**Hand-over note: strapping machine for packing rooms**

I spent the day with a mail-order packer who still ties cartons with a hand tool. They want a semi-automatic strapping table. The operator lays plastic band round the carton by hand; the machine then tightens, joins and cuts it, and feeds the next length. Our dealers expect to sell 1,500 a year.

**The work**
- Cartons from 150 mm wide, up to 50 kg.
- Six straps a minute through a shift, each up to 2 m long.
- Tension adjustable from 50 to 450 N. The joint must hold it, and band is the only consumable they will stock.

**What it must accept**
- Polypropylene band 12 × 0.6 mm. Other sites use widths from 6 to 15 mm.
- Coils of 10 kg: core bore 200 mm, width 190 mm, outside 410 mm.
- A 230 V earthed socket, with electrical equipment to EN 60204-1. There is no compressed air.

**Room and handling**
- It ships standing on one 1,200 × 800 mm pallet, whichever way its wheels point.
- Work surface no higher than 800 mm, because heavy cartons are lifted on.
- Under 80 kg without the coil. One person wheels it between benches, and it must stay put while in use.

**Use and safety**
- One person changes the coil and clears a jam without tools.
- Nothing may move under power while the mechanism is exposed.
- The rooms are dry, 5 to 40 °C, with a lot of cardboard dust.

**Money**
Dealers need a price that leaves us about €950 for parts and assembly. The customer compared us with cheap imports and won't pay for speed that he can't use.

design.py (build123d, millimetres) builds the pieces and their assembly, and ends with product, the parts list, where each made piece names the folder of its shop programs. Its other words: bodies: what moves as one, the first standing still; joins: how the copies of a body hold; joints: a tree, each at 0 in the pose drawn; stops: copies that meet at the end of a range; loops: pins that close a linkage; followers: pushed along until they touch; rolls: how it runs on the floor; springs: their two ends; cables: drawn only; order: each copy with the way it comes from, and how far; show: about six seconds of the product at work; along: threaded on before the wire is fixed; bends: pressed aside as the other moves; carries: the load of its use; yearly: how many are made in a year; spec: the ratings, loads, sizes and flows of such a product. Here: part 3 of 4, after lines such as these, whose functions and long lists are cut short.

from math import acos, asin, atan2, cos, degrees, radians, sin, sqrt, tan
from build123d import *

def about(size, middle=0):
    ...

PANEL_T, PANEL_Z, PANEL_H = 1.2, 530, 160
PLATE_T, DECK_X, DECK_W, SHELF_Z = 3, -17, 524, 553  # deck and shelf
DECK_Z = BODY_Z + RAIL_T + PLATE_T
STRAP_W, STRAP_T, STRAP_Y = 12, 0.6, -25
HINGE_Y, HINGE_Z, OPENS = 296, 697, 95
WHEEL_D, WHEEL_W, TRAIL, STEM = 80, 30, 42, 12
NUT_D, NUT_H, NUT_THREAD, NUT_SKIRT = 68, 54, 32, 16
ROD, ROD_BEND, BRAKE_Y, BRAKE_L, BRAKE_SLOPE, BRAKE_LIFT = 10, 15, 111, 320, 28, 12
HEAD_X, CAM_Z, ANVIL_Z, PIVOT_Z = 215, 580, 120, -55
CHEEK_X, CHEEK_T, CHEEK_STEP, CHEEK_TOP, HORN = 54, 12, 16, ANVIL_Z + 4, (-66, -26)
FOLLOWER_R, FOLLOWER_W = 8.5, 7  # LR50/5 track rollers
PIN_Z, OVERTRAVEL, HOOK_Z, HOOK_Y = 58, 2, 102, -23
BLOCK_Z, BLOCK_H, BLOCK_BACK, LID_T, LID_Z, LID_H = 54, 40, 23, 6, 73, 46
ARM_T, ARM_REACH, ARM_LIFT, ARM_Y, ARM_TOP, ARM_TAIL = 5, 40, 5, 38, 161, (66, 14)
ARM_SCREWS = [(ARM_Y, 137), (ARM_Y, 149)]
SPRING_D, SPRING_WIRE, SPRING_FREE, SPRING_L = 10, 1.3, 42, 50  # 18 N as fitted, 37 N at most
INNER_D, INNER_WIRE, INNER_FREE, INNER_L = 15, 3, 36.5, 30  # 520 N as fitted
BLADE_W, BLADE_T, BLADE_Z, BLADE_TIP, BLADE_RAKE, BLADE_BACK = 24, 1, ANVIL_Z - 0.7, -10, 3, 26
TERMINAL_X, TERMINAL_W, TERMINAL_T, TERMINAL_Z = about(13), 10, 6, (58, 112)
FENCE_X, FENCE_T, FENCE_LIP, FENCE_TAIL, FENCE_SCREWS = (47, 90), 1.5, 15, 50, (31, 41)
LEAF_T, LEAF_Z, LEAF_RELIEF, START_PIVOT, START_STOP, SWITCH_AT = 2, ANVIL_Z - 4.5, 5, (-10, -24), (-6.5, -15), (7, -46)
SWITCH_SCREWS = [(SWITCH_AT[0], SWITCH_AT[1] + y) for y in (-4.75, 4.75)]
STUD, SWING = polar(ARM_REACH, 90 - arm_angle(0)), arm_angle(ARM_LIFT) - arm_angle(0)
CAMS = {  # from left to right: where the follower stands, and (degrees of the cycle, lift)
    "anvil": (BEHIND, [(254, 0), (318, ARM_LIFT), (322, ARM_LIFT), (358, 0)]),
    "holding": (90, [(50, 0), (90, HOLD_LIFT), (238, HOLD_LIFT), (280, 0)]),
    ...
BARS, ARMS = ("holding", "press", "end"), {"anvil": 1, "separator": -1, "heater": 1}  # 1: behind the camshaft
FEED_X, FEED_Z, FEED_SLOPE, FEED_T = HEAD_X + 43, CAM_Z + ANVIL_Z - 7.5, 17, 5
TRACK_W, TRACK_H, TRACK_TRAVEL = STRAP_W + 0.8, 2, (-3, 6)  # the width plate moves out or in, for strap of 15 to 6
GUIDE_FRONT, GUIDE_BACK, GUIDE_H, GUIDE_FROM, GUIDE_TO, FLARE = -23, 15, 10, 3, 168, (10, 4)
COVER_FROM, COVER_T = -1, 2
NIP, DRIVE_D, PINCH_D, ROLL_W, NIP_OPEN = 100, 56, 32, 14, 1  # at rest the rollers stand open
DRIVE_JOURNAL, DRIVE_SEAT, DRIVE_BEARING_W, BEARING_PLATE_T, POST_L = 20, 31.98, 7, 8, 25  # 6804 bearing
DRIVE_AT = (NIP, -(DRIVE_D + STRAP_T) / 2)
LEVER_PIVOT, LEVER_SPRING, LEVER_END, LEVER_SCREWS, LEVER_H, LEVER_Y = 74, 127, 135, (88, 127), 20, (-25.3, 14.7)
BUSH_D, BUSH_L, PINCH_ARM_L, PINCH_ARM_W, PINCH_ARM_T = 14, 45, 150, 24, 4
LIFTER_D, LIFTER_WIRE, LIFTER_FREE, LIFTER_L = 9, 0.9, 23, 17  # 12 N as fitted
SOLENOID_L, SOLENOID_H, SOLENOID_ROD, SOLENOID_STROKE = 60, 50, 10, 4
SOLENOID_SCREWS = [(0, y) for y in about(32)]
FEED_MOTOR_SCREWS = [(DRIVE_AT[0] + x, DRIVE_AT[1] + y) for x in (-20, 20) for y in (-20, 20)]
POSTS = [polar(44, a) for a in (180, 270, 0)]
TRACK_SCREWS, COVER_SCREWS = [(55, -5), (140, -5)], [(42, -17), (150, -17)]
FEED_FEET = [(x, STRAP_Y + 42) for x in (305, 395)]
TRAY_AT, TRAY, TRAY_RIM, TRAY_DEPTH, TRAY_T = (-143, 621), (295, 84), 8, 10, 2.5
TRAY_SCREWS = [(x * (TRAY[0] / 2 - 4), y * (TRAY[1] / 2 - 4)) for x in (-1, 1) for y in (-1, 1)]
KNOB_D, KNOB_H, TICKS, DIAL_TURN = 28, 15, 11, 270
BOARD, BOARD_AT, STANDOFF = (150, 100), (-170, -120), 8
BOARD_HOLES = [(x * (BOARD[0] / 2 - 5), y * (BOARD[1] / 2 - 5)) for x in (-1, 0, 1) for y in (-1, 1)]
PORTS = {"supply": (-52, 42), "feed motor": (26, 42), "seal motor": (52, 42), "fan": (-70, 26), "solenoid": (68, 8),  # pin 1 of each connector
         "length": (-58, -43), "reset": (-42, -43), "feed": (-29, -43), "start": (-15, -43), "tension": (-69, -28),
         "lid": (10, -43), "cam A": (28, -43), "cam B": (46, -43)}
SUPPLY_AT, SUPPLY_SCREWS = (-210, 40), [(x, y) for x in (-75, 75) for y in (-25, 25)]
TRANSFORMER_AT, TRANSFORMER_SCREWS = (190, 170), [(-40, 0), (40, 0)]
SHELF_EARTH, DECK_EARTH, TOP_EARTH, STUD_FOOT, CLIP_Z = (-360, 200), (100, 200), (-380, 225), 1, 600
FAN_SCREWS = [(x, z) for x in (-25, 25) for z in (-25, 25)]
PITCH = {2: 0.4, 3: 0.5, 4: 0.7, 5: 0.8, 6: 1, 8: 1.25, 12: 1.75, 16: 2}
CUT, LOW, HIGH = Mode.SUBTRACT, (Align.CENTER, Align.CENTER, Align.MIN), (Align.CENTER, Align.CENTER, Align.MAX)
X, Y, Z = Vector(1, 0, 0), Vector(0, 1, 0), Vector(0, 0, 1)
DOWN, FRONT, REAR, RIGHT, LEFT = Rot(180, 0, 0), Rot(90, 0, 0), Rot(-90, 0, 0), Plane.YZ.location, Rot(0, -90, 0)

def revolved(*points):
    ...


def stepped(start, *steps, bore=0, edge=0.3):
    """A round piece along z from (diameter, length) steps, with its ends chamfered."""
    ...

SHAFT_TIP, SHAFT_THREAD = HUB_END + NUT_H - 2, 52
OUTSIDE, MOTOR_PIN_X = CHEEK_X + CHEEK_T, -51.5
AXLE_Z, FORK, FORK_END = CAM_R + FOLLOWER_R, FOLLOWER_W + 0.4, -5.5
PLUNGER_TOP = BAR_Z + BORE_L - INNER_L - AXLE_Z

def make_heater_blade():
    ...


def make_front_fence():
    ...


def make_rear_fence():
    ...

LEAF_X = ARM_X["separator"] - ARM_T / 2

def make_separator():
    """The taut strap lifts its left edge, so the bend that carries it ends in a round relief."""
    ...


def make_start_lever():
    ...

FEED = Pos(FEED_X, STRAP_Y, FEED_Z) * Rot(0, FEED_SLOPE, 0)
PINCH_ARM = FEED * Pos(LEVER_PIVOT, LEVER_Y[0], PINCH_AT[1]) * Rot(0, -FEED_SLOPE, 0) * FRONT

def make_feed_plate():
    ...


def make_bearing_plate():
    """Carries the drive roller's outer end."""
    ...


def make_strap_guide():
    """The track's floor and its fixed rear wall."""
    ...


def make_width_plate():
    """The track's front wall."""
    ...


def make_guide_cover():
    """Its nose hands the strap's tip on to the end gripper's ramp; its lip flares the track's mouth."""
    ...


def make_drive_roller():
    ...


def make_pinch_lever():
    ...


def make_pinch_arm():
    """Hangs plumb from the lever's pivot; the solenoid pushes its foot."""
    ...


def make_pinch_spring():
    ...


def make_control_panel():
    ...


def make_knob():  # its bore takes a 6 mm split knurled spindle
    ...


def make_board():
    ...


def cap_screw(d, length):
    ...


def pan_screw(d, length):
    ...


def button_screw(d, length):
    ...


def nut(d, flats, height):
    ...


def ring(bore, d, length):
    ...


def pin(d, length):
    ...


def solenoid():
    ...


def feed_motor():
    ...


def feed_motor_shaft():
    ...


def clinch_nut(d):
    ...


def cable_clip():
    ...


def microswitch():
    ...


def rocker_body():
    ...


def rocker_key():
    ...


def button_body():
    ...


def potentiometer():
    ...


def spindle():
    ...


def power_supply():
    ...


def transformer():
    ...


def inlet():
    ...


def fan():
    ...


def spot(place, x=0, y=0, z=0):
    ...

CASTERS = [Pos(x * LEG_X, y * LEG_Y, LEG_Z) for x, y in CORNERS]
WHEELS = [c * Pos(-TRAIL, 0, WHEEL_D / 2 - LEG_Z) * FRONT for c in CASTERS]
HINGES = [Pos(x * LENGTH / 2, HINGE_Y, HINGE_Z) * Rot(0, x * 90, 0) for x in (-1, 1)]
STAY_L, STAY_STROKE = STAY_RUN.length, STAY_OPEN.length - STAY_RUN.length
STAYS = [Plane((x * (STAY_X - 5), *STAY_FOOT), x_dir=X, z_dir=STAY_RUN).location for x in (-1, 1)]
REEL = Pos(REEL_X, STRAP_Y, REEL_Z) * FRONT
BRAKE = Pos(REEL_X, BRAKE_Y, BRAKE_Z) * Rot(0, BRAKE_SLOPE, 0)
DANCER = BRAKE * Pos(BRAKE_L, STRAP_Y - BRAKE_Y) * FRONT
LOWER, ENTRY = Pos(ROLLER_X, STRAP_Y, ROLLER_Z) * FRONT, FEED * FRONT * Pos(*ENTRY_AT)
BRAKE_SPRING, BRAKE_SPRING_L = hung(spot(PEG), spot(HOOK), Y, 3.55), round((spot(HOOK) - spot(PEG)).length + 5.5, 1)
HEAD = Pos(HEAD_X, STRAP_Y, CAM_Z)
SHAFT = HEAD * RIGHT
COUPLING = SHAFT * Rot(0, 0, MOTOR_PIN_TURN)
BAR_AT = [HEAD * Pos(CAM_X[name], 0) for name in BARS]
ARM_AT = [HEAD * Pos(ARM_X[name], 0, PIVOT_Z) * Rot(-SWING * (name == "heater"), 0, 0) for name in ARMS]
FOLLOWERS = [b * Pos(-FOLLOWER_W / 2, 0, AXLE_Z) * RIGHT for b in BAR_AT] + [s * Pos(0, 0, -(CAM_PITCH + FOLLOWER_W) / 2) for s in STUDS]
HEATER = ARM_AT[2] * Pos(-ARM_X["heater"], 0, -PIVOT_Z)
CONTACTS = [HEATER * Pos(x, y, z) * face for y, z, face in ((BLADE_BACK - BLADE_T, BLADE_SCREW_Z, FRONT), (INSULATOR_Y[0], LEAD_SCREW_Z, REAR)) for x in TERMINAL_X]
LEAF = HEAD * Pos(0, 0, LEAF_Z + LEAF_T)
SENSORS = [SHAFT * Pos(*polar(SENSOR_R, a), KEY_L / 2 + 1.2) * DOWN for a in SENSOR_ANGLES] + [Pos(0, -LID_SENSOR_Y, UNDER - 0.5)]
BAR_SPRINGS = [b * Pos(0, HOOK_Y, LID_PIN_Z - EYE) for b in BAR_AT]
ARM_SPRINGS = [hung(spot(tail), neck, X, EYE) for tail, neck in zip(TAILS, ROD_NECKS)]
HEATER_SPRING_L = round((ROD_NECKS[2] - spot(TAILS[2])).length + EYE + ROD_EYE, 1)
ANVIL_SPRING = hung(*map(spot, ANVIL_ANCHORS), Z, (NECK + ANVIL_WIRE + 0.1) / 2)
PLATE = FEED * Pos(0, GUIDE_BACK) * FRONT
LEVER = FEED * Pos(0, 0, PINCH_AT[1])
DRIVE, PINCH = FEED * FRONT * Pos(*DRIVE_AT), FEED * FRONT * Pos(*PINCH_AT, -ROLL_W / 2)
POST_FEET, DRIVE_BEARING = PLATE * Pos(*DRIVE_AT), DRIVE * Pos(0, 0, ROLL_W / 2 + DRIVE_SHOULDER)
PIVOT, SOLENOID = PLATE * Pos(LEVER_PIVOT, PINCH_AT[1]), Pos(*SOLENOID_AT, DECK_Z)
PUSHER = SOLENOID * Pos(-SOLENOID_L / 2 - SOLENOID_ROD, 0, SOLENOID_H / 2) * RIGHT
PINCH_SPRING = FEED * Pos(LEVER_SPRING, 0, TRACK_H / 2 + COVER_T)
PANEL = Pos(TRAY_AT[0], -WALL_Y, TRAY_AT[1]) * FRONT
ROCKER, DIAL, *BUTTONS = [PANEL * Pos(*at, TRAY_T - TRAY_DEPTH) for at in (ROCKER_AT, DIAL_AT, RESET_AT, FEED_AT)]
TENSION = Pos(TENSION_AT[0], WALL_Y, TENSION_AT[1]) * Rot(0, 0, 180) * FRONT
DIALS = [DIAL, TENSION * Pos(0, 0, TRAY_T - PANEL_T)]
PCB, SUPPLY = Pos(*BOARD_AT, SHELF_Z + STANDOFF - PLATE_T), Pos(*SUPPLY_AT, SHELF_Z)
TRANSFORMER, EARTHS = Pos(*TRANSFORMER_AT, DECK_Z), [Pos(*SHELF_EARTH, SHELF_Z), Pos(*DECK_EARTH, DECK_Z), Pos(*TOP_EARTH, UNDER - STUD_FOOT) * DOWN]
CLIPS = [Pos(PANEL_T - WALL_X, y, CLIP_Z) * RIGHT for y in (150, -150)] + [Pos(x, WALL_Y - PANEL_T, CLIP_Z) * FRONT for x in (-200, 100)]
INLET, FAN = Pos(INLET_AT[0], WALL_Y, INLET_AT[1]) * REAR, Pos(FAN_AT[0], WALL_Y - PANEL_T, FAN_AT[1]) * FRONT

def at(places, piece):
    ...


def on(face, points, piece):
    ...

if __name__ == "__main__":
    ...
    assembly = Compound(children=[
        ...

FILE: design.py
        HEATER * Pos(0, 0, BLADE_Z) * make_heater_blade(),  # Heater blade-1
        *at(CONTACTS, ring(4.3, 9, 1)),  # Terminal washer
        *at([place * Pos(0, 0, 1) for place in CONTACTS], button_screw(4, 8)),  # Terminal screw
        HEAD * make_front_fence(),  # Front fence-1
        HEAD * make_rear_fence(),  # Rear fence-1
        *on(HEAD * Pos(CHEEK_X + CHEEK_T / 2, 0, CHEEK_TOP + FENCE_T), [(0, s * y) for s in (-1, 1) for y in FENCE_SCREWS], button_screw(4, 8)),  # Fence screw
        HEAD * Pos(0, 0, LEAF_Z) * make_separator(),  # Separator-1
        *on(HEAD * Pos(LEAF_X - LEAF_T, 0, PIVOT_Z) * RIGHT, [(-y, z) for y, z in ARM_SCREWS], button_screw(4, 6).moved(DOWN)),  # Separator screw

        LEAF * Pos(*START_PIVOT, 0.1) * make_start_lever(),  # Start lever-1
        LEAF * Pos(*START_PIVOT, LEAF_T + 0.2) * pan_screw(3, 8),  # Lever screw-1
        LEAF * Pos(*START_PIVOT, -LEAF_T) * DOWN * nut(3, 5.5, 2.4),  # Lever nut-1
        LEAF * Pos(*START_STOP) * pan_screw(2, 3),  # Lever stop-1
        LEAF * Pos(*SWITCH_AT) * microswitch(),  # Start switch-1
        LEAF * Pos(SWITCH_AT[0] - 7, SWITCH_AT[1] + 2, 3.7) * Box(4, 2, 3.8),  # Switch plunger-1
        *on(LEAF * Pos(0, 0, 6.4), SWITCH_SCREWS, pan_screw(2, 10)),  # Switch screw
        *on(LEAF * Pos(0, 0, -LEAF_T - 1.6), SWITCH_SCREWS, nut(2, 4, 1.6)),  # Switch nut

        Pos(FEED_X, STRAP_Y + GUIDE_BACK, FEED_Z) * make_feed_plate(),  # Feed plate-1
        *on(Pos(0, 0, DECK_Z - PLATE_T), FEED_FEET, cap_screw(6, 16).moved(DOWN)),  # Feed screw
        *on(Pos(0, 0, DECK_Z + FEED_T), FEED_FEET, nut(6, 10, 5.2)),  # Feed nut
        PLATE * Pos(*DRIVE_AT, -FEED_T) * feed_motor(),  # Feed motor-1
        PLATE * Pos(*DRIVE_AT, -FEED_T) * feed_motor_shaft(),  # Feed motor shaft-1
        *on(PLATE, FEED_MOTOR_SCREWS, revolved((0, -12), (2.5, -12), (2.5, -3.1), (5.6, 0), (0, 0))),  # Feed motor screw
        DRIVE * make_drive_roller(),  # Drive roller-1
        DRIVE_BEARING * ring(DRIVE_JOURNAL, 23.8, DRIVE_BEARING_W),  # Drive inner-1
        DRIVE_BEARING * ring(24.3, 32, DRIVE_BEARING_W),  # Drive outer-1
        POST_FEET * Pos(0, 0, POST_L) * make_bearing_plate(),  # Bearing plate-1
        *on(POST_FEET, POSTS, ring(5.3, 12, POST_L)),  # Post
        *on(POST_FEET * Pos(0, 0, POST_L + BEARING_PLATE_T), POSTS, cap_screw(5, 40)),  # Post screw
        FEED * make_strap_guide(),  # Strap guide-1
        FEED * make_width_plate(),  # Width plate-1
        *on(PLATE * Pos(0, 0, -FEED_T), TRACK_SCREWS, cap_screw(4, 12).moved(DOWN)),  # Guide screw
        FEED * Pos(0, 0, TRACK_H / 2) * make_guide_cover(),  # Guide cover-1
        *on(FEED * Pos(0, 0, TRACK_H / 2 + COVER_T), COVER_SCREWS, pan_screw(4, 12)),  # Cover screw
        LEVER * make_pinch_lever(),  # Pinch lever-1
        LEVER * Pos(NIP, 14) * FRONT * pin(10, 28),  # Pinch axle-1
        PINCH * ring(10, 16.4, ROLL_W),  # Pinch inner-1
        PINCH * ring(16.9, PINCH_D, ROLL_W),  # Pinch outer-1
        PINCH_ARM * make_pinch_arm(),  # Pinch arm-1
        *on(LEVER * Pos(0, LEVER_Y[0] - PINCH_ARM_T) * FRONT, [(x, 0) for x in LEVER_SCREWS], cap_screw(5, 16)),  # Arm screw
        PINCH_SPRING * make_pinch_spring(),  # Pinch spring-1
        PIVOT * ring(8.4, BUSH_D, BUSH_L),  # Pivot bush-1
        PIVOT * Pos(0, 0, BUSH_L) * ring(8.4, 16, 1.6),  # Pivot washer-1
        PIVOT * Pos(0, 0, BUSH_L + 1.6) * cap_screw(8, 60),  # Pivot screw-1
        PIVOT * Pos(0, 0, -FEED_T) * DOWN * nut(8, 13, 6.8),  # Pivot nut-1
        SOLENOID * solenoid(),  # Solenoid-1
        PUSHER * pin(8, SOLENOID_ROD + 40),  # Solenoid plunger-1
        *on(SOLENOID * Pos(0, 0, -PLATE_T) * DOWN, SOLENOID_SCREWS, cap_screw(5, 10)),  # Solenoid screw

        PANEL * make_control_panel(),  # Control panel-1
        *on(PANEL * Pos(0, 0, TRAY_T), TRAY_SCREWS, pan_screw(2.9, 9.5)),  # Panel screw
        ROCKER * rocker_body(),  # Power switch-1
        ROCKER * rocker_key(),  # Power rocker-1
        *at(BUTTONS, button_body()),  # Button body
        *at([b * Pos(0, 0, -TRAY_T - 5) for b in BUTTONS], ring(22, 28, 5)),  # Button nut
        BUTTONS[0] * stepped(3, (21, 9), edge=1),  # Reset button-1
        BUTTONS[1] * stepped(3, (21, 9), edge=1),  # Feed button-1
        *at(DIALS, potentiometer()),  # Potentiometer
        *at(DIALS, spindle()),  # Spindle
        *at([DIAL, TENSION], nut(7, 10, 2)),  # Dial nut
        *at([place * Pos(0, 0, 1) for place in DIALS], make_knob()),  # Knob
        PCB * make_board(),  # Board-1
        *on(PCB * Pos(0, 0, -STANDOFF), BOARD_HOLES, ring(3, 4.2, STANDOFF)),  # Standoff
        *on(PCB * Pos(0, 0, 1.6), BOARD_HOLES, pan_screw(3, 6)),  # Board screw
        SUPPLY * power_supply(),  # Power supply-1
        SUPPLY * Pos(-99.5, 0, 16) * Box(15, 100, 12, align=LOW),  # Supply terminals-1
        *on(SUPPLY * Pos(0, 0, -PLATE_T) * DOWN, SUPPLY_SCREWS, pan_screw(4, 8)),  # Supply screw
        TRANSFORMER * transformer(),  # Transformer-1
        TRANSFORMER * Pos(0, 0, 12) * Box(44, 62, 34, align=LOW),  # Transformer shroud-1
        *on(TRANSFORMER * Pos(0, 0, 2), TRANSFORMER_SCREWS, pan_screw(4, 8)),  # Transformer screw
        *on(TRANSFORMER * Pos(0, 0, -PLATE_T) * DOWN, TRANSFORMER_SCREWS, clinch_nut(4)),  # Transformer nut
        INLET * inlet(),  # Inlet-1
        *at([place * Pos(0, 0, -PLATE_T) for place in EARTHS[:2]], pin(4, 12)),  # Earth stud
        EARTHS[2] * stepped(-STUD_FOOT, (5.5, STUD_FOOT), (4, 10 - STUD_FOOT), edge=0),  # Weld stud-1
        *at(EARTHS, ring(4.3, 8, 0.5)),  # Toothed washer
        *at([place * Pos(0, 0, 0.5) for place in EARTHS], nut(4, 7, 3.2)),  # Earth nut
        *at(CLIPS, cable_clip()),  # Cable clip
        FAN * fan(),  # Fan-1
        *on(FAN * Pos(0, 0, -PANEL_T) * DOWN, FAN_SCREWS, pan_screw(4, 20)),  # Fan screw
        *on(FAN * Pos(0, 0, 15), FAN_SCREWS, nut(4, 7, 3.2)),  # Fan nut
    ])


# The product
def copies(name, last, first=1):
    return [f"{name}-{i}" for i in range(first, last + 1)]


def one(*names):
    return [f"{name}-1" for name in names]


def made(material, finish, *names, **more):
    return {name: {"folder": name.lower().replace(" ", "_"), "material": material, "finish": finish, **more} for name in names}


def bought(what, *names, **more):
    return {name: {"bought": what, **more} for name in names}


def thread(d, a, b, male=True, pitch=None):
    return {"male": male, "d": d, "pitch": pitch or PITCH[d], "from": a, "to": b}


def joint(name, kind, on_body, place, axis, travel=None, **more):
    return {"name": name, "type": kind, "on": on_body, "moves": name, "at": spot(place), "axis": axis, **({"range": travel} if travel else {}), **more}


def way(place, direction=Z):
    return spot(place, *direction) - spot(place)


def put(names, direction=None, travel=60, **more):
    return {"put": [names] if isinstance(names, str) else names, **({"from": direction, "travel": travel} if direction else {}), **more}


def each(names, direction, travel=60):
    return [put(name, direction, travel) for name in names]


def group(name, *steps):
    return {"group": name, "steps": list(steps)}


def bearing(name, i):
    return [f"{name} inner-{i}", f"{name} outer-{i}"]


def spring(copy, place, length, a, b):
    return {"copy": copy, "from": [a, spot(place)], "to": [b, spot(place, z=length)]}


def end(place, x, y, z, direction=Z, body="frame"):
    return [body, spot(place, x, y, z), way(place, direction)]


def port(name, shift=0):
    """Screw terminals take their wires from the board's rear edge; plugs go in from above."""
    x, y = PORTS[name]
    return end(PCB, x - shift, y + 4.6, 5.5, Y) if name == "supply" or "motor" in name else end(PCB, x + shift, y, 7.3)


def via(x, y, z, direction):
    return ["frame", (x, y, z), direction]


def wire(d, colour, *through):
    body, point, outward = through[-1]
    return {"d": d, "finish": f"{colour} plastic", "through": [*through[:-1], [body, point, -outward]]}


def clipped(i, side, direction=1):
    return end(CLIPS[i], 0, 1.4 * side, 8, X * direction)


def mains(i):
    """The supply's terminals: live, neutral, earth, minus, plus."""
    return end(SUPPLY, -100, 40 - 19 * i, 28)


GREEN, STEEL, BLACK, S235, C45, STAINLESS = "#3f8468 paint", "zinc steel", "#1c2422 plastic", "mild steel S235", "steel C45", "stainless steel 304"
BAR_NAMES = one("Holding gripper", "Press", "End gripper")
CAM_NAMES = {name: f"{name.capitalize()} cam-1" for name in CAMS}
BAR_BODIES, ARM_BODIES = [f"{name} bar" for name in BARS], [f"{name} arm" for name in ARMS]
PLUNGERS = [f"{name} plunger" for name in BARS]
ANVIL_TRAVEL = Vector(ARM_Y, ARM_TOP).rotate(Axis.Z, -SWING).X - ARM_Y
CASTER = "swivel caster 80 mm with polyurethane tyre, M12 stem, 100 kg"
PSU, HEATER_SUPPLY = "enclosed power supply 230 V to 24 V 350 W with terminal cover", "shrouded transformer 230 V to 0.32-0.46 V 40 VA with tap selector and thermal fuse"
SEAL_MOTOR, FEED_MOTOR = "DC gear motor 24 V 60 W, 36 rpm, 12 Nm, 35 mm spigot, cross-drilled shaft", "DC gear motor 24 V 200 W, 250 rpm, 16 Nm peak, keyed shaft"
PUSH_SOLENOID = "push solenoid 24 V 48 W at 25% duty, 150 N at 2 mm, stroke 4"
PINCH_TURN = degrees(atan2(SOLENOID_STROKE, PINCH_ARM.position.Z - PUSHER.position.Z))
BRIGHT = {"finish": STEEL, "material": "steel"}
START_TURN, START, START_KEY = 3.7, LEAF * Pos(*START_PIVOT), LEAF * Pos(SWITCH_AT[0] - 9, SWITCH_AT[1] + 2, 3.7)
SEAL_END, FEED_END = SHAFT * Pos(0, 0, -OUTSIDE - 140), PLATE * Pos(*DRIVE_AT, -FEED_T - 190)
UP_FEED, ALONG_ARM = way(FEED), way(BRAKE, X)

product = {
    "name": "Semi-automatic strapping table",
    "yearly": 1500,
    "pieces": {
        **made(S235, GREEN, "Leg", "Foot plate", "Low rail", "Lower rail", "Upper rail", "Upper bar", "Left bar", "Right bar", "Cross member",
               "Shelf", "Hanger", "Pivot sleeve", "Deck", "Hinge lug", "Stay lug"),
        **made("steel DC01", GREEN, "Front panel", "Rear panel", "Left panel", "Right panel"),
        **made("aluminium 5052-H32", "aluminium", "Nameplate", "Rating plate"),
        **made("aluminium 5052-H32", "#e3b414 paint", "Hot sign"),
        **made(STAINLESS, "stainless steel", "Top", "Channel", "Top rib", "Top lug", "Heater blade", "Separator", "Start lever", "Guide cover",
               "Width plate", "Front fence", "Rear fence"),
        **made("PVC", BLACK, "Edge strip"),
        **made("ABS", BLACK, "Package stop"),
        **made("ABS V0", BLACK, "Control panel"),
        **made("ABS", "#77736c plastic", "Knob"),
        **made("PP", "#22332f plastic", "Flange"),
        **made("PA6-GF30", BLACK, "Hand nut", threads=[thread(16, (0, 0, NUT_H - NUT_THREAD), (0, 0, NUT_H), male=False)]),
        **made(C45, "steel", "Reel shaft", threads=[thread(16, (0, 0, SHAFT_TIP - SHAFT_THREAD), (0, 0, SHAFT_TIP))]),
        **made("acetal (POM)", "white plastic", "Arm roller", "Guide roller"),

        **made("rubber NBR", "black rubber", "Brake shoe"),
        **made(S235, STEEL, "Brake drum", "Vane disc", "Guide lid", "Rocker arm", "Feed plate", "Pinch arm", "Core spider", "Spider hub"),
        **made(S235, "steel", "Anvil lug"), **made(C45, STEEL, "Brake arm"),
        **made("steel DC01", "#a39662 zinc steel", "Roller bracket"),
        **made("aluminium 6061-T6", "aluminium", "Bearing housing", "Left cheek", "Right cheek", "Strap guide", "Pinch lever", "Bearing plate"),
        **made(C45, "steel", "Camshaft", "Plunger", "Pivot shaft", "Anvil guide", "Drive roller"),
        **made("free-cutting steel 11SMnPb30", "steel", "Cam spacer", "End spacer", "Spring rod"),
        **made("cast iron", "cast iron", "Guide block"),
        **made("case-hardening steel 16MnCr5", "steel", *[name[:-2] for name in CAM_NAMES.values()]),
        **made("tool steel O1", "steel", "Holding gripper", "Press", "End gripper", "Anvil"),
        **made("phosphor bronze", "bronze", "Arm bush"), **made("brass C360", "brass", "Terminal bar"),
        **made("phenolic laminate", "brown plastic", "Insulator"),
        **made("spring steel", "steel", "Return spring", "Heater spring", "Anvil spring", "Plunger spring", "Brake spring", "Pinch spring"),
        **made("FR4", "green plastic", "Board"),
        **bought("PP strap coil 12 x 0.6, 200 core", "Strap coil", finish="#c9c3b6 plastic", material="PP", grams=10000, prop=True),
        **bought("PP strap 12 x 0.6", "Strap", finish="#c9c3b6 plastic", material="PP", flexible=True, prop=True),
        **bought(CASTER, "Caster stem", threads=[thread(STEM, (0, 0, 0), (0, 0, 20))], **BRIGHT),
        **bought(CASTER, "Caster fork", "Caster pedal", **BRIGHT),
        **bought(CASTER, "Caster wheel", finish="#1c2a2c rubber", material="PA6"),  # a polyurethane tyre on a nylon hub
        **bought("BEARING 6003", "Bearing inner", "Bearing outer"),
        **bought("track roller LR50/5-2RSR, 5x17x7", "Follower inner", "Follower outer", finish="steel", material="bearing steel 100Cr6"),
        **bought("track roller LR5200-X-2Z, 10x32x14", "Pinch inner", "Pinch outer", finish="steel", material="bearing steel 100Cr6"),
        **bought("BEARING 6804", "Drive inner", "Drive outer"),
        **bought("DIN6799 12", "Shaft clip"),
        **bought("DIN 6885 key 5x5x90", "Cam key", **BRIGHT), **bought("DIN 6885 key 5x5x10", "Drum key", **BRIGHT),
        **bought("ISO 8752 spring pin 5x24", "Drive pin", **BRIGHT), **bought("ISO 8752 spring pin 4x20", "Cross pin", **BRIGHT),

        **bought("DIN 1469 grooved pin 4x25", "Bar pin", "Anvil pin", **BRIGHT), **bought("DIN 1469 grooved pin 4x20", "Brake pin", **BRIGHT),
        **bought("DIN 1469 grooved pin 4x14", "Lid pin", "Arm pin", **BRIGHT), **bought("DIN 6798 toothed washer 4.3", "Toothed washer", **BRIGHT),
        **bought("ISO 8734 hardened dowel 5x14", "Dowel", finish="steel", material="bearing steel 100Cr6"), **bought("ISO2338 5x20", "Guide dowel"), **bought("ISO2338 10x28", "Pinch axle"),
        **bought("ISO 8752 spring pin 4x22", "Motor pin", **BRIGHT),
        **bought("DIN 988 shims 17x24, as many as the stack needs", "Shim pack", **BRIGHT),
        **bought("spacer 5.2x8x1", "Follower spacer", **BRIGHT), **bought("spacer 6.4x16x20", "Stop sleeve", **BRIGHT),
        **bought("DIN 6796 conical spring washer 4", "Terminal washer", finish="stainless steel", material="stainless spring steel 301"),
        **bought("spacer 5.3x12x25", "Post", **BRIGHT), **bought("spacer 8.4x14x45", "Pivot bush", **BRIGHT), **bought("DIN 7349 thick washer 5.3x15x2", "Deck washer", **BRIGHT),
        **bought("ISO4762 M8x60", "Pivot screw"), **bought("ISO7089 M8", "Pivot washer"), **bought("ISO4032 M8", "Pivot nut"),
        **bought(PUSH_SOLENOID, "Solenoid", grams=850, threads=[thread(5, (*s, 0), (*s, 8), male=False) for s in SOLENOID_SCREWS], **BRIGHT),
        **bought(PUSH_SOLENOID, "Solenoid plunger", **BRIGHT),
        **bought("gas spring 6/15, 100 N, stroke 120, 320 long", "Gas spring rod", finish="chrome", material="steel"),
        **bought("gas spring 6/15, 100 N, stroke 120, 320 long", "Gas spring tube", finish="black paint", material="steel"),
        **bought("spacer 6.2x8x10", "Stay bush", finish="brass", material="brass"),
        **bought("CLINCH M4", "Wall nut", "Transformer nut"), **bought("CLINCH M5", "Deck nut"),
        **bought("ISO 13918 weld stud M4x10", "Weld stud", finish="stainless steel", material=STAINLESS, threads=[thread(4, (0, 0, 0), (0, 0, 10 - STUD_FOOT))]),
        **bought("adhesive cable clip 7 mm", "Cable clip", finish="white plastic", material="PA6"),
        **bought("DIN 705 shaft collar 10", "Collar", finish="chrome", material="steel", threads=[thread(5, (5, 0, 5), (10, 0, 5), male=False)]),
        **bought("push-on washer 10", "Push-on washer", finish=STEEL, material="spring steel", flexible=True),
        **bought("ISO 7379 shoulder screw 8x30, M6", "Shoulder screw", threads=[thread(6, (0, 0, 0), (0, 0, -11))], **BRIGHT),
        **bought("ISO4762 M5x10", "Deck screw", "Solenoid screw"), **bought("ISO4762 M5x12", "Housing screw", "Follower screw"), **bought("ISO4762 M5x16", "Lid screw", "Arm screw"),
        **bought("ISO4762 M5x20", "Cheek screw"), **bought("ISO4762 M5x40", "Post screw"), **bought("ISO4762 M5x55", "Seal motor screw"),
        **bought("ISO4762 M6x16", "Head screw", "Feed screw", "Stay screw"), **bought("ISO4762 M6x30", "Brake peg"), **bought("ISO4762 M6x40", "Spring peg"),
        **bought("ISO4762 M4x12", "Guide screw"), **bought("ISO4762 M4x16", "Holder screw"),
        **bought("ISO4762 M4x35", "Insulator screw"), **bought("ISO10642 M5x12", "Feed motor screw"),
        **bought("ISO7380 M4x6", "Lug screw", "Separator screw"), **bought("ISO7380 M4x8", "Terminal screw", "Fence screw"),
        **bought("ISO7045 M4x8", "Wall screw", "Supply screw", "Transformer screw", finish=STEEL), **bought("ISO7045 M4x20", "Fan screw"),
        **bought("ISO7045 M3x6", "Board screw"), **bought("ISO7045 M3x8", "Lever screw"), **bought("ISO7045 M4x12", "Cover screw"),
        **bought("ISO7045 M2x3", "Lever stop"), **bought("ISO7045 M2x10", "Switch screw"), **bought("ISO4032 M2", "Switch nut"),
        **bought("TAPPING 4.2x13", "Stop screw"), **bought("TAPPING 2.9x9.5", "Panel screw", finish="blackened steel"),
        **bought("ISO4026 M5x5", "Set screw"), **bought("ISO7380 M6x12", "Hinge screw"), **bought("DIN1587 M6", "Dome nut", finish="chrome"),
        **bought("spacer 6.2x8x2.5", "Hinge bush", finish="brass", material="brass"), **bought("ISO4032 M6", "Axle nut", "Peg nut", "Feed nut"),
        **bought("ISO4032 M4", "Earth nut", "Fan nut"), **bought("ISO4032 M3", "Lever nut"),
        **bought("ISO4035 M8x1", "Sensor nut"), **bought("panel nut M7x0.75", "Dial nut", threads=[thread(7, (0, 0, 0), (0, 0, 2), False, 0.75)], **BRIGHT),
        **bought("STANDOFF M3x8", "Standoff"), **bought("STUD M4x12", "Earth stud"),
        **bought(SEAL_MOTOR, "Seal motor", finish="dark grey paint", material="steel", grams=2200),
        **bought(SEAL_MOTOR, "Seal motor shaft", **BRIGHT),
        **bought(FEED_MOTOR, "Feed motor", finish="dark grey paint", material="steel", grams=3200,
                 threads=[thread(5, (x, y, 0), (x, y, -12), male=False) for x in (-20, 20) for y in (-20, 20)]),
        **bought(FEED_MOTOR, "Feed motor shaft", **BRIGHT),
        **bought("inductive proximity switch M8x1, 24 V NPN, open collector", "Sensor", threads=[thread(8, (0, 0, 0), (0, 0, -30), pitch=1)], **BRIGHT),
        **bought("subminiature microswitch 30 V 1 A", "Start switch", "Switch plunger", finish=BLACK, material="PBT-GF30"),
        **bought("rocker switch 250 V 10 A with insulated tabs", "Power switch", finish="white plastic", material="PA6"),
        **bought("rocker switch 250 V 10 A with insulated tabs", "Power rocker", finish="#b3202c plastic", material="PC"),
        **bought("push button 22 mm, 24 V 1 A", "Button body", finish="#85775c plastic", material="PA6", threads=[thread(22, (0, 0, 0), (0, 0, -12), pitch=1)]),
        **bought("ring nut M22x1", "Button nut", finish=BLACK, material="PA6", threads=[thread(22, (0, 0, 0), (0, 0, 5), False, 1)]),
        **bought("push button 22 mm, 24 V 1 A", "Reset button", finish="white plastic", material="PC"),
        **bought("push button 22 mm, 24 V 1 A", "Feed button", finish="#138562 plastic", material="PC"),
        **bought("potentiometer 10k, 6 mm split knurled spindle", "Potentiometer", threads=[thread(7, (0, 0, -TRAY_T), (0, 0, 4), pitch=0.75)], **BRIGHT),
        **bought("potentiometer 10k, 6 mm split knurled spindle", "Spindle", **BRIGHT),
        **bought(PSU, "Supply terminals", finish=BLACK, material="PBT-GF30"), **bought(HEATER_SUPPLY, "Transformer shroud", finish=BLACK, material="PBT-GF30", grams=400),
        **bought(PSU, "Power supply", finish="aluminium", material="aluminium", grams=760,
                 threads=[thread(4, (*s, 0), (*s, 6), male=False) for s in SUPPLY_SCREWS]),
        **bought(HEATER_SUPPLY, "Transformer", finish="dark grey paint", material="steel", grams=560),
        **bought("IEC C14 snap-in inlet 250 V with 4 A fuse and insulated tabs", "Inlet", finish=BLACK, material="PA6"),
        **bought("fan 24 V 2 W, 60 mm", "Fan", finish=BLACK, material="PBT-GF30", grams=45)},
    "bodies": {
        "frame": ["Leg-1"],
        "top": one("Top", "Channel", "Edge strip", "Hot sign", "Package stop", "Weld stud") + copies("Stop screw", 4) + copies("Top rib", 2)
        + copies("Top lug", 2) + copies("Stay bush", 4, 3) + copies("Stay screw", 4, 3) + ["Toothed washer-3", "Earth nut-3"],
        **{f"stay {half} {i}": [f"Gas spring {half}-{i}"] for half in ("rod", "tube") for i in (1, 2)},
        **{f"swivel {i}": [f"Caster fork-{i}"] for i in range(1, 5)},
        **{f"wheel {i}": [f"Caster wheel-{i}"] for i in range(1, 5)},
        **{f"pedal {i}": [f"Caster pedal-{i}"] for i in (1, 2)},
        "reel": one("Reel shaft", "Brake drum", "Drum key", "Drive pin", "Strap coil", "End spacer", "Shim pack", "Shaft clip", "Core spider", "Spider hub")
        + ["Set screw-4"] + copies("Flange", 2) + copies("Bearing inner", 2),  # the outer flange and the coil slide off once the hand nut is off
        "hand nut": ["Hand nut-1"],
        "brake": one("Brake arm", "Brake shoe", "Brake pin", "Push-on washer") + copies("Collar", 2) + copies("Set screw", 2),
        "arm roller": ["Arm roller-1"], "lower roller": ["Guide roller-1"], "entry roller": ["Guide roller-2"],
        "camshaft": one("Camshaft", "Cam key", "Vane disc", "Seal motor shaft", "Motor pin") + ["End spacer-2", "Shim pack-2", "Shaft clip-2"]
        + list(CAM_NAMES.values()) + copies("Cam spacer", 6) + copies("Bearing inner", 4, 3),
        **{body: [BAR_NAMES[i], f"Bar pin-{i + 1}"] for i, body in enumerate(BAR_BODIES)},
        **{body: [f"{name}-{i}" for name in ("Plunger", "Cross pin", "Dowel", "Follower inner")] for i, body in enumerate(PLUNGERS, 1)},
        **{body: [f"Rocker arm-{i}", f"Arm bush-{i}", f"Follower screw-{i}", f"Follower spacer-{i}", f"Follower inner-{i + 3}", f"Arm pin-{i}", *carried]
           for i, body, carried in zip((1, 2, 3), ARM_BODIES, (
               ["Dowel-4"],
               one("Separator", "Lever screw", "Lever nut", "Lever stop", "Start switch")
               + copies("Separator screw", 2) + copies("Switch screw", 2) + copies("Switch nut", 2),
               one("Insulator", "Heater blade") + copies("Insulator screw", 2) + copies("Terminal bar", 2)
               + copies("Holder screw", 4) + copies("Terminal screw", 4) + copies("Terminal washer", 4)))},
        **{f"follower {i}": [f"Follower outer-{i}"] for i in range(1, 7)},
        "anvil": one("Anvil", "Anvil lug") + copies("Lug screw", 2) + ["Anvil pin-2"],
        "start lever": ["Start lever-1"], "start switch": ["Switch plunger-1"],
        "feed": ["Drive roller-1", "Feed motor shaft-1", "Set screw-3", "Drive inner-1"], "solenoid": ["Solenoid plunger-1"],
        "pinch lever": one("Pinch lever", "Pinch axle", "Pinch inner", "Pinch arm") + copies("Arm screw", 2), "pinch roller": ["Pinch outer-1"],
        "power": ["Power rocker-1"], "reset button": ["Reset button-1"], "feed button": ["Feed button-1"],
        "length": one("Spindle", "Knob"), "tension": ["Spindle-2", "Knob-2"]},
    "joins": [
        *[[f"Foot plate-{i}", f"Leg-{i}", "weld"] for i in range(1, 5)],  # MIG, in a jig
        *[[f"{rail}-{i}", f"Leg-{leg}", "weld"] for rail in ("Lower rail", "Upper rail") for i in (1, 2) for leg in (2 * i - 1, 2 * i)],
        *[[rail, f"Leg-{leg}", "weld"] for i, bar_name in ((1, "Left bar-1"), (2, "Right bar-1"))
          for rail in (f"Low rail-{i}", f"Upper bar-{i}", bar_name) for leg in (i, i + 2)],
        *[[f"{panel} panel-1", rail, "weld"] for panel, rails in (  # spot welds
            ("Front", one("Lower rail", "Upper rail")), ("Rear", ("Lower rail-2", "Upper rail-2")),
            ("Left", one("Left bar", "Upper bar")), ("Right", ("Right bar-1", "Upper bar-2"))) for rail in rails],
        *[[a, b, "weld"] for a, b in (
            one("Cross member", "Front panel"), one("Cross member", "Rear panel"), one("Shelf", "Lower rail"), ("Shelf-1", "Lower rail-2"),
            one("Hanger", "Shelf"), one("Spider hub", "Core spider"), one("Pivot sleeve", "Hanger"), ("Hinge lug-1", "Leg-3"), ("Hinge lug-2", "Leg-4"),
            *zip(copies("Stay lug", 2), one("Left panel", "Right panel")))],
        *[[name, "Top-1", "weld"] for name in one("Channel", "Weld stud") + copies("Top rib", 2) + copies("Top lug", 2)],
        *[[f"Cable clip-{i}", "Left panel-1" if i < 3 else "Rear panel-1", "glue"] for i in range(1, 5)],
        *[[*one(a, b), "glue"] for a, b in (("Nameplate", "Front panel"), ("Rating plate", "Right panel"), ("Edge strip", "Top"), ("Hot sign", "Top"))],
        *[[a, b, "press"] for a, b in (
            *zip(copies("Bearing outer", 4), one("Bearing housing", "Bearing housing", "Left cheek", "Right cheek")),
            *[(name, "Camshaft-1") for name in copies("Bearing inner", 4, 3)], one("Drive inner", "Drive roller"), one("Drive outer", "Bearing plate"),
            *zip(copies("Follower inner", 3), copies("Dowel", 3)), one("Motor pin", "Camshaft"),
            *zip(copies("Guide dowel", 4), one("Left cheek", "Left cheek", "Right cheek", "Right cheek")),
            *zip(copies("Wall nut", 4), one("Deck", "Deck", "Roller bracket", "Roller bracket")), *zip(copies("Deck nut", 2), copies("Lower rail", 2)),
            *[(name, "Deck-1") for name in copies("Transformer nut", 2) + ["Earth stud-2"]],
            *zip(copies("Dowel", 4), copies("Plunger", 3) + ["Rocker arm-1"]),
            *zip(copies("Cross pin", 3), copies("Plunger", 3)), *zip(copies("Bar pin", 3), BAR_NAMES),
            *zip(copies("Arm bush", 3) + copies("Arm pin", 3), 2 * copies("Rocker arm", 3)),
            *[(name, "Guide lid-1") for name in copies("Lid pin", 3)], *zip(copies("Anvil pin", 2), one("Guide block", "Anvil")),
            *[(name, "Shelf-1") for name in copies("Standoff", 6) + ["Earth stud-1"]],
            one("Pivot shaft", "Right cheek"), one("Drive pin", "Reel shaft"), one("Brake shoe", "Brake arm"), one("Push-on washer", "Brake arm"),
            one("Brake pin", "Brake arm"), one("Pinch axle", "Pinch lever"), one("Pinch inner", "Pinch axle"), *zip(copies("Knob", 2), copies("Spindle", 2)))],
        [*one("Power switch", "Control panel"), "snap"], [*one("Inlet", "Rear panel"), "snap"]],
    "joints": [
        joint("top", "hinge", "frame", HINGES[0], -X, [0, OPENS], holds_by=one("Gas spring tube", "Gas spring rod")),  # by their push
        *[joint(f"stay rod {i}", "hinge", "frame", place, X) for i, place in enumerate(STAYS, 1)],
        *[joint(f"stay tube {i}", "slide", f"stay rod {i}", place * Pos(0, 0, STAY_L / 2), way(place), [0, STAY_STROKE]) for i, place in enumerate(STAYS, 1)],
        *[joint(f"swivel {i}", "hinge", "frame", place, Z) for i, place in enumerate(CASTERS, 1)],
        *[joint(f"wheel {i}", "hinge", f"swivel {i}", place, Y) for i, place in enumerate(WHEELS, 1)],
        *[joint(f"pedal {i}", "hinge", f"swivel {i}", WHEELS[i - 1], -Y, [0, 30], holds_by=[f"Caster pedal-{i}", f"Caster fork-{i}"]) for i in (1, 2)],
        joint("reel", "hinge", "frame", REEL, Y, holds_by=one("Brake shoe", "Brake drum")),
        joint("hand nut", "screw", "reel", REEL * Pos(0, 0, SHAFT_TIP), -Y, [0, 360 * NUT_THREAD / PITCH[16]], pitch=PITCH[16], comes_out=True),
        joint("brake", "hinge", "frame", BRAKE, -Y, [0, BRAKE_LIFT]),
        joint("arm roller", "hinge", "brake", DANCER, -Y),
        joint("lower roller", "hinge", "frame", LOWER, -Y),
        joint("entry roller", "hinge", "frame", ENTRY, -Y),
        joint("camshaft", "hinge", "frame", HEAD, X),
        *[joint(body, "slide", "frame", place * Pos(0, 0, BLOCK_Z + BLOCK_H / 2), Z, [-OVERTRAVEL, max(lift for _, lift in CAMS[name][1])])
          for name, body, place in zip(BARS, BAR_BODIES, BAR_AT)],
        *[joint(body, "slide", parent, place * Pos(0, 0, PIN_Z), Z, [0, OVERTRAVEL]) for body, parent, place in zip(PLUNGERS, BAR_BODIES, BAR_AT)],
        *[joint(body, "hinge", "frame", place, -X * side, [-SWING, 0] if body == "heater arm" else [0, SWING])
          for body, place, side in zip(ARM_BODIES, ARM_AT, ARMS.values())],
        *[joint(f"follower {i}", "hinge", parent, place * Pos(0, 0, FOLLOWER_W / 2), X) for i, (parent, place) in enumerate(zip(PLUNGERS + ARM_BODIES, FOLLOWERS), 1)],
        joint("anvil", "slide", "frame", HEAD * Pos(0, ARM_Y, ANVIL_Z), Y, [0, ANVIL_TRAVEL]),
        joint("start lever", "hinge", "separator arm", START, Z, [0, START_TURN]),
        joint("start switch", "slide", "separator arm", START_KEY, X, [0, 1.5]),
        joint("feed", "hinge", "frame", DRIVE, -Y),
        joint("solenoid", "slide", "frame", PUSHER * Pos(0, 0, 30), -X, [0, SOLENOID_STROKE]),  # without strap its stroke ends with the rollers 0.3 apart
        joint("pinch lever", "hinge", "frame", PIVOT, Y, [0, PINCH_TURN]),
        joint("pinch roller", "hinge", "pinch lever", PINCH, Y),
        joint("power", "hinge", "frame", ROCKER, X, [-24, 0], holds_by=one("Power rocker", "Power switch")),
        *[joint(name, "slide", "frame", place, Y, [0, 3]) for name, place in zip(("reset button", "feed button"), BUTTONS)],
        *[joint(name, "hinge", "frame", place, way(place, -Z), about(DIAL_TURN), holds_by=[f"Spindle-{i}", f"Potentiometer-{i}"])
          for i, (name, place) in enumerate(zip(("length", "tension"), DIALS), 1)]],
    "stops": [
        {"joint": "top", "at": 0, "between": one("Top", "Upper rail")}, {"joint": "top", "at": OPENS, "between": one("Gas spring tube", "Gas spring rod")},
        {"joint": "brake", "at": 0, "between": one("Brake shoe", "Brake drum")},
        {"joint": "brake", "at": BRAKE_LIFT, "between": one("Brake shoe", "Stop sleeve")},
        {"joint": "start lever", "at": 0, "between": one("Start lever", "Lever stop")},
        {"joint": "start lever", "at": START_TURN, "between": one("Start lever", "Start switch")},
        *[{"joint": body, "at": value, "between": [f"Cross pin-{i + 1}", BAR_NAMES[i]]} for i, body in enumerate(PLUNGERS) for value in (0, OVERTRAVEL)]],
    "loops": [{"between": [f"stay tube {i}", "top"], "at": spot(place, z=STAY_L), "axis": X} for i, place in enumerate(STAYS, 1)],
    "followers": [
        *[{"joint": body, "between": [f"Follower outer-{i}", CAM_NAMES[name]], "toward": -1}
          for i, (name, body) in enumerate(zip([*BARS, *ARMS], BAR_BODIES + ARM_BODIES), 1)],
        {"joint": "anvil", "between": ["Anvil lug-1", "Dowel-4"], "toward": -1},
        {"joint": "pinch lever", "between": one("Pinch arm", "Solenoid plunger"), "toward": -1},
        {"joint": "start switch", "between": one("Switch plunger", "Start lever"), "toward": -1}],
    "bends": [one("Strap", "Pinch outer")],
    "rolls": {"along": X, "wheels": [[f"wheel {i}", f"Caster wheel-{i}"] for i in range(1, 5)]},
    "springs": [
        *[spring(f"Return spring-{i + 1}", BAR_SPRINGS[i], SPRING_L, "frame", BAR_BODIES[i]) for i in range(3)],
        *[spring(f"Return spring-{i + 4}", ARM_SPRINGS[i], SPRING_L, ARM_BODIES[i], "frame") for i in range(2)],
        spring("Heater spring-1", ARM_SPRINGS[2], HEATER_SPRING_L, "heater arm", "frame"),
        *[spring(f"Plunger spring-{i + 1}", BAR_AT[i] * Pos(0, 0, AXLE_Z + PLUNGER_TOP), INNER_L, PLUNGERS[i], BAR_BODIES[i]) for i in range(3)],
        spring("Anvil spring-1", ANVIL_SPRING, SPRING_L, "frame", "anvil"),
        spring("Pinch spring-1", PINCH_SPRING, LIFTER_L, "frame", "pinch lever"),
        spring("Brake spring-1", BRAKE_SPRING, BRAKE_SPRING_L, "frame", "brake")],

    "cables": [
        wire(2.5, "brown", end(INLET, -8, 0, -28, -Z), clipped(0, 1, -1), clipped(1, 1, -1), end(ROCKER, 0, 6, -26, -Z)),
        wire(2.5, "brown", end(ROCKER, 0, -6, -26, -Z), clipped(1, -1), via(-390, -10, 610, Y), mains(0)),
        wire(2.5, "blue", end(INLET, 8, 0, -28, -Z), mains(1)),
        wire(2.5, "green", end(INLET, 0, 0, -28, -Z), end(EARTHS[0], 0, 0, 9)),
        wire(2.5, "green", end(EARTHS[0], 0, 0, 9), via(-335, 120, 605, -Y), mains(2)),
        wire(2.5, "green", end(EARTHS[0], 0, 0, 9), via(-100, 215, 585, X), end(EARTHS[1], 0, 0, 9)),
        wire(2.5, "green", end(EARTHS[0], 0, 0, 9), via(-385, 130, 630, Z), end(EARTHS[2], 0, 0, 9, Z, "top")),
        wire(2.5, "brown", mains(0), clipped(2, 1), clipped(3, 1), end(TRANSFORMER, -10, 31, 38, Y)),
        wire(2.5, "blue", mains(1), clipped(2, -1), clipped(3, -1), end(TRANSFORMER, 10, 31, 38, Y)),
        *[wire(6, "white", end(TRANSFORMER, 2 * x, -31, 38, -Y), end(place, 0, 0, 3.2, Z, "heater arm")) for x, place in zip(TERMINAL_X, CONTACTS[2:])],
        wire(3, "red", mains(4), port("supply")), wire(3, "black", mains(3), port("supply", 5)),
        *[wire(3, colour, port("seal motor", 5 * i), end(SEAL_END, 16 * i - 8, 20, 0, -Z)) for i, colour in enumerate(("red", "black"))],
        *[wire(3, colour, port("feed motor", 5 * i), via(0, 110, 640 + 5 * i, X), via(260, 225, 640 + 5 * i, X), end(FEED_END, 16 * i - 8, 20, 0, -Z))
          for i, colour in enumerate(("red", "black"))],
        *[wire(1.5, colour, port("fan", 2.5 * i), via(-20, 200, 625 + 3 * i, X), end(FAN, -30, 3 * i, 8, -X)) for i, colour in enumerate(("red", "black"))],
        *[wire(1.5, "grey", port(name, 2.5 * i), end(place, 10 * i - 5, 0, -42, -Z)) for name, place in zip(("reset", "feed"), BUTTONS) for i in (0, 1)],
        *[wire(1.5, "yellow", port(name, 2.5 * i), end(place, 5 * i - 5, -13, -TRAY_T - 3, -Z)) for name, place in zip(("length", "tension"), DIALS) for i in range(3)],
        *[wire(2, "blue", port("solenoid", 2.5 * i), via(200, -170, 570 + 3 * i, X), end(SOLENOID, 6 * i, -SOLENOID_H / 2, 35, -Y)) for i in (0, 1)],
        *[wire(1.5, "grey", port("start", 2.5 * i), via(200, -150, 660 + 3 * i, X), end(LEAF, SWITCH_AT[0] + 6, SWITCH_AT[1] + y, 3, X, "separator arm"))
          for i, y in enumerate((-8, 8))],
        *[wire(3, "black", port(name, 2.5), via(290, -140, 590 + 5 * i, X), end(SENSORS[i], 0, 0, -30, -Z)) for i, name in enumerate(("cam A", "cam B"))],
        wire(3, "black", port("lid", 2.5), end(SENSORS[2], 0, 0, -30, -Z))],
    "order": [  # extension springs are stretched onto their pins, and the screws of head and feed get thread locker
        *[group(side, put(f"Lower rail-{i}"), put(f"{side.capitalize()} panel-1", inward, 80), put(f"Upper rail-{i}", -inward),
                *[step for leg, out in ((2 * i - 1, -X), (2 * i, X)) for step in (put(f"Leg-{leg}", out), put(f"Foot plate-{leg}", -Z))])
          for i, side, inward in ((1, "front", Y), (2, "rear", -Y))],
        group("shelf", put("Shelf-1"), put("Hanger-1", -Z), put("Pivot sleeve-1", Y, 80)),
        put("@front"), put("@shelf", Y, 100),
        put(copies("Low rail", 2) + copies("Upper bar", 2) + one("Left bar", "Right bar", "Cross member"), Y, 600),
        put(one("Left panel", "Right panel"), Z, 200), put("@rear", Y, 100), put(copies("Hinge lug", 2), Y), put(copies("Stay lug", 2), Z),
        *[group(f"caster {i}", put([f"Caster {name}-{i}" for name in ("stem", "fork", "wheel", "pedal")[:4 if i < 3 else 3]])) for i in range(1, 5)],
        *each([f"@caster {i}" for i in range(1, 5)], -Z, 30),
        put(copies("Standoff", 6) + copies("Deck nut", 2) + ["Earth stud-1"], -Z, 30), put("Nameplate-1", -Y), put("Rating plate-1", X),
        group("camshaft", put("Camshaft-1"), put("Cam key-1", Y),
              *each([copy for i, name in enumerate(CAM_NAMES.values(), 1) for copy in (name, f"Cam spacer-{i}")] + ["Vane disc-1", "Shim pack-2", "End spacer-2"], X, 130)),
        *[group(body, put(f"Plunger-{i}"), put(bearing("Follower", i), -Z), put(f"Dowel-{i}", X)) for i, body in enumerate(PLUNGERS, 1)],
        *[group(body, put(BAR_NAMES[i - 1]), put(f"Plunger spring-{i}", -Z), put("@" + PLUNGERS[i - 1], -Z), put([f"Cross pin-{i}", f"Bar pin-{i}"], -Y))
          for i, body in enumerate(BAR_BODIES, 1)],
        group("bars", put("Guide block-1"), put("Anvil pin-1", Z), *each(["@" + body for body in BAR_BODIES], -Y), put("Guide lid-1", -Y),
              put(copies("Lid screw", 4) + copies("Lid pin", 3), -Y), put(copies("Return spring", 3), -Y)),
        *[group(body, put(f"Rocker arm-{i}"), put([f"Arm bush-{i}", f"Follower spacer-{i}", f"Arm pin-{i}"], -X),
                put(bearing("Follower", i + 3), -X), put(f"Follower screw-{i}", -X), *steps)
          for i, body, steps in zip((1, 2, 3), ARM_BODIES, (
              [put("Dowel-4", X)],
              [put("Separator-1", Z), put(copies("Separator screw", 2), -X), put("Start lever-1", Z), put(one("Lever screw", "Lever stop"), Z),
               put("Lever nut-1", -Z, 10), put(one("Start switch", "Switch plunger"), X), put(copies("Switch screw", 2), Z),
               put(copies("Switch nut", 2), -Z, 10)],
              [put("Insulator-1", -X), put(copies("Insulator screw", 2), -X), put(copies("Terminal bar", 2), way(HEATER, -Y)),
               put(copies("Holder screw", 4), way(HEATER, Y)), put("Heater blade-1", way(HEATER)),
               *[put(copies(name, last, last - 1), way(CONTACTS[last - 1])) for last in (2, 4) for name in ("Terminal washer", "Terminal screw")]]))],
        group("anvil", put("Anvil-1"), put("Anvil lug-1", -Z), put(copies("Lug screw", 2) + ["Anvil pin-2"], -Z)),
        group("head", put("Left cheek-1"), put(bearing("Bearing", 3), -X), put("@camshaft", X), put("@bars", Z, 100), put(copies("Cheek screw", 2), -X),
              *[put("@" + body, Y * side, 100) for body, side in zip(ARM_BODIES, ARMS.values())],
              put(["Pivot shaft-1", *copies("Spring rod", 2)], X, 140), put("Right cheek-1", X), put(copies("Cheek screw", 6, 5), X),
              put(bearing("Bearing", 4), X), put("Shaft clip-2", Y), put("@anvil", Z), put(copies("Anvil guide", 2), Y, 100),
              put(copies("Cheek screw", 4, 3) + copies("Guide dowel", 2), -X), put(copies("Cheek screw", 8, 7) + copies("Guide dowel", 4, 3), X),
              # The motor follows the bearings and dowels, which are pressed with the camshaft's end and the left cheek on the anvil
              put(one("Seal motor", "Seal motor shaft"), -X), put(copies("Seal motor screw", 4), -X), put("Motor pin-1", way(COUPLING, X), 100),
              put(["Return spring-4", "Heater spring-1"], Y), put("Return spring-5", -Y), put("Anvil spring-1", path=[-Z * 9, Y * 120]),
              put(copies("Sensor", 2), X), put(copies("Sensor nut", 2), X)),
        group("pinch", put("Pinch lever-1"), put(bearing("Pinch", 1), UP_FEED), put("Pinch axle-1", Y), put("Pinch arm-1", -Y),
              put(copies("Arm screw", 2), -Y), put("Pinch spring-1", -UP_FEED), put("Pivot bush-1", -Y)),
        group("drive", put("Bearing plate-1"), put(bearing("Drive", 1), -Y), put("Drive roller-1", Y)),
        group("feed", put("Feed plate-1"), put(one("Feed motor", "Feed motor shaft"), Y), put(copies("Feed motor screw", 4), -Y),
              put(copies("Post", 3), -Y), put("@drive", -Y), put(copies("Post screw", 3), -Y), put("Set screw-3", path=[-UP_FEED * 22, way(FEED, X - Z) * 60]),
              put("Strap guide-1", UP_FEED), put(copies("Guide screw", 2), Y), *each(one("Width plate", "Guide cover"), UP_FEED), put(copies("Cover screw", 2), UP_FEED),
              put("@pinch", UP_FEED, 200), *each(one("Pivot washer", "Pivot screw"), -Y, 70), put("Pivot nut-1", Y),
              put("Guide roller-2", -Y), put("Shoulder screw-2", -Y), put("Axle nut-2", Y)),
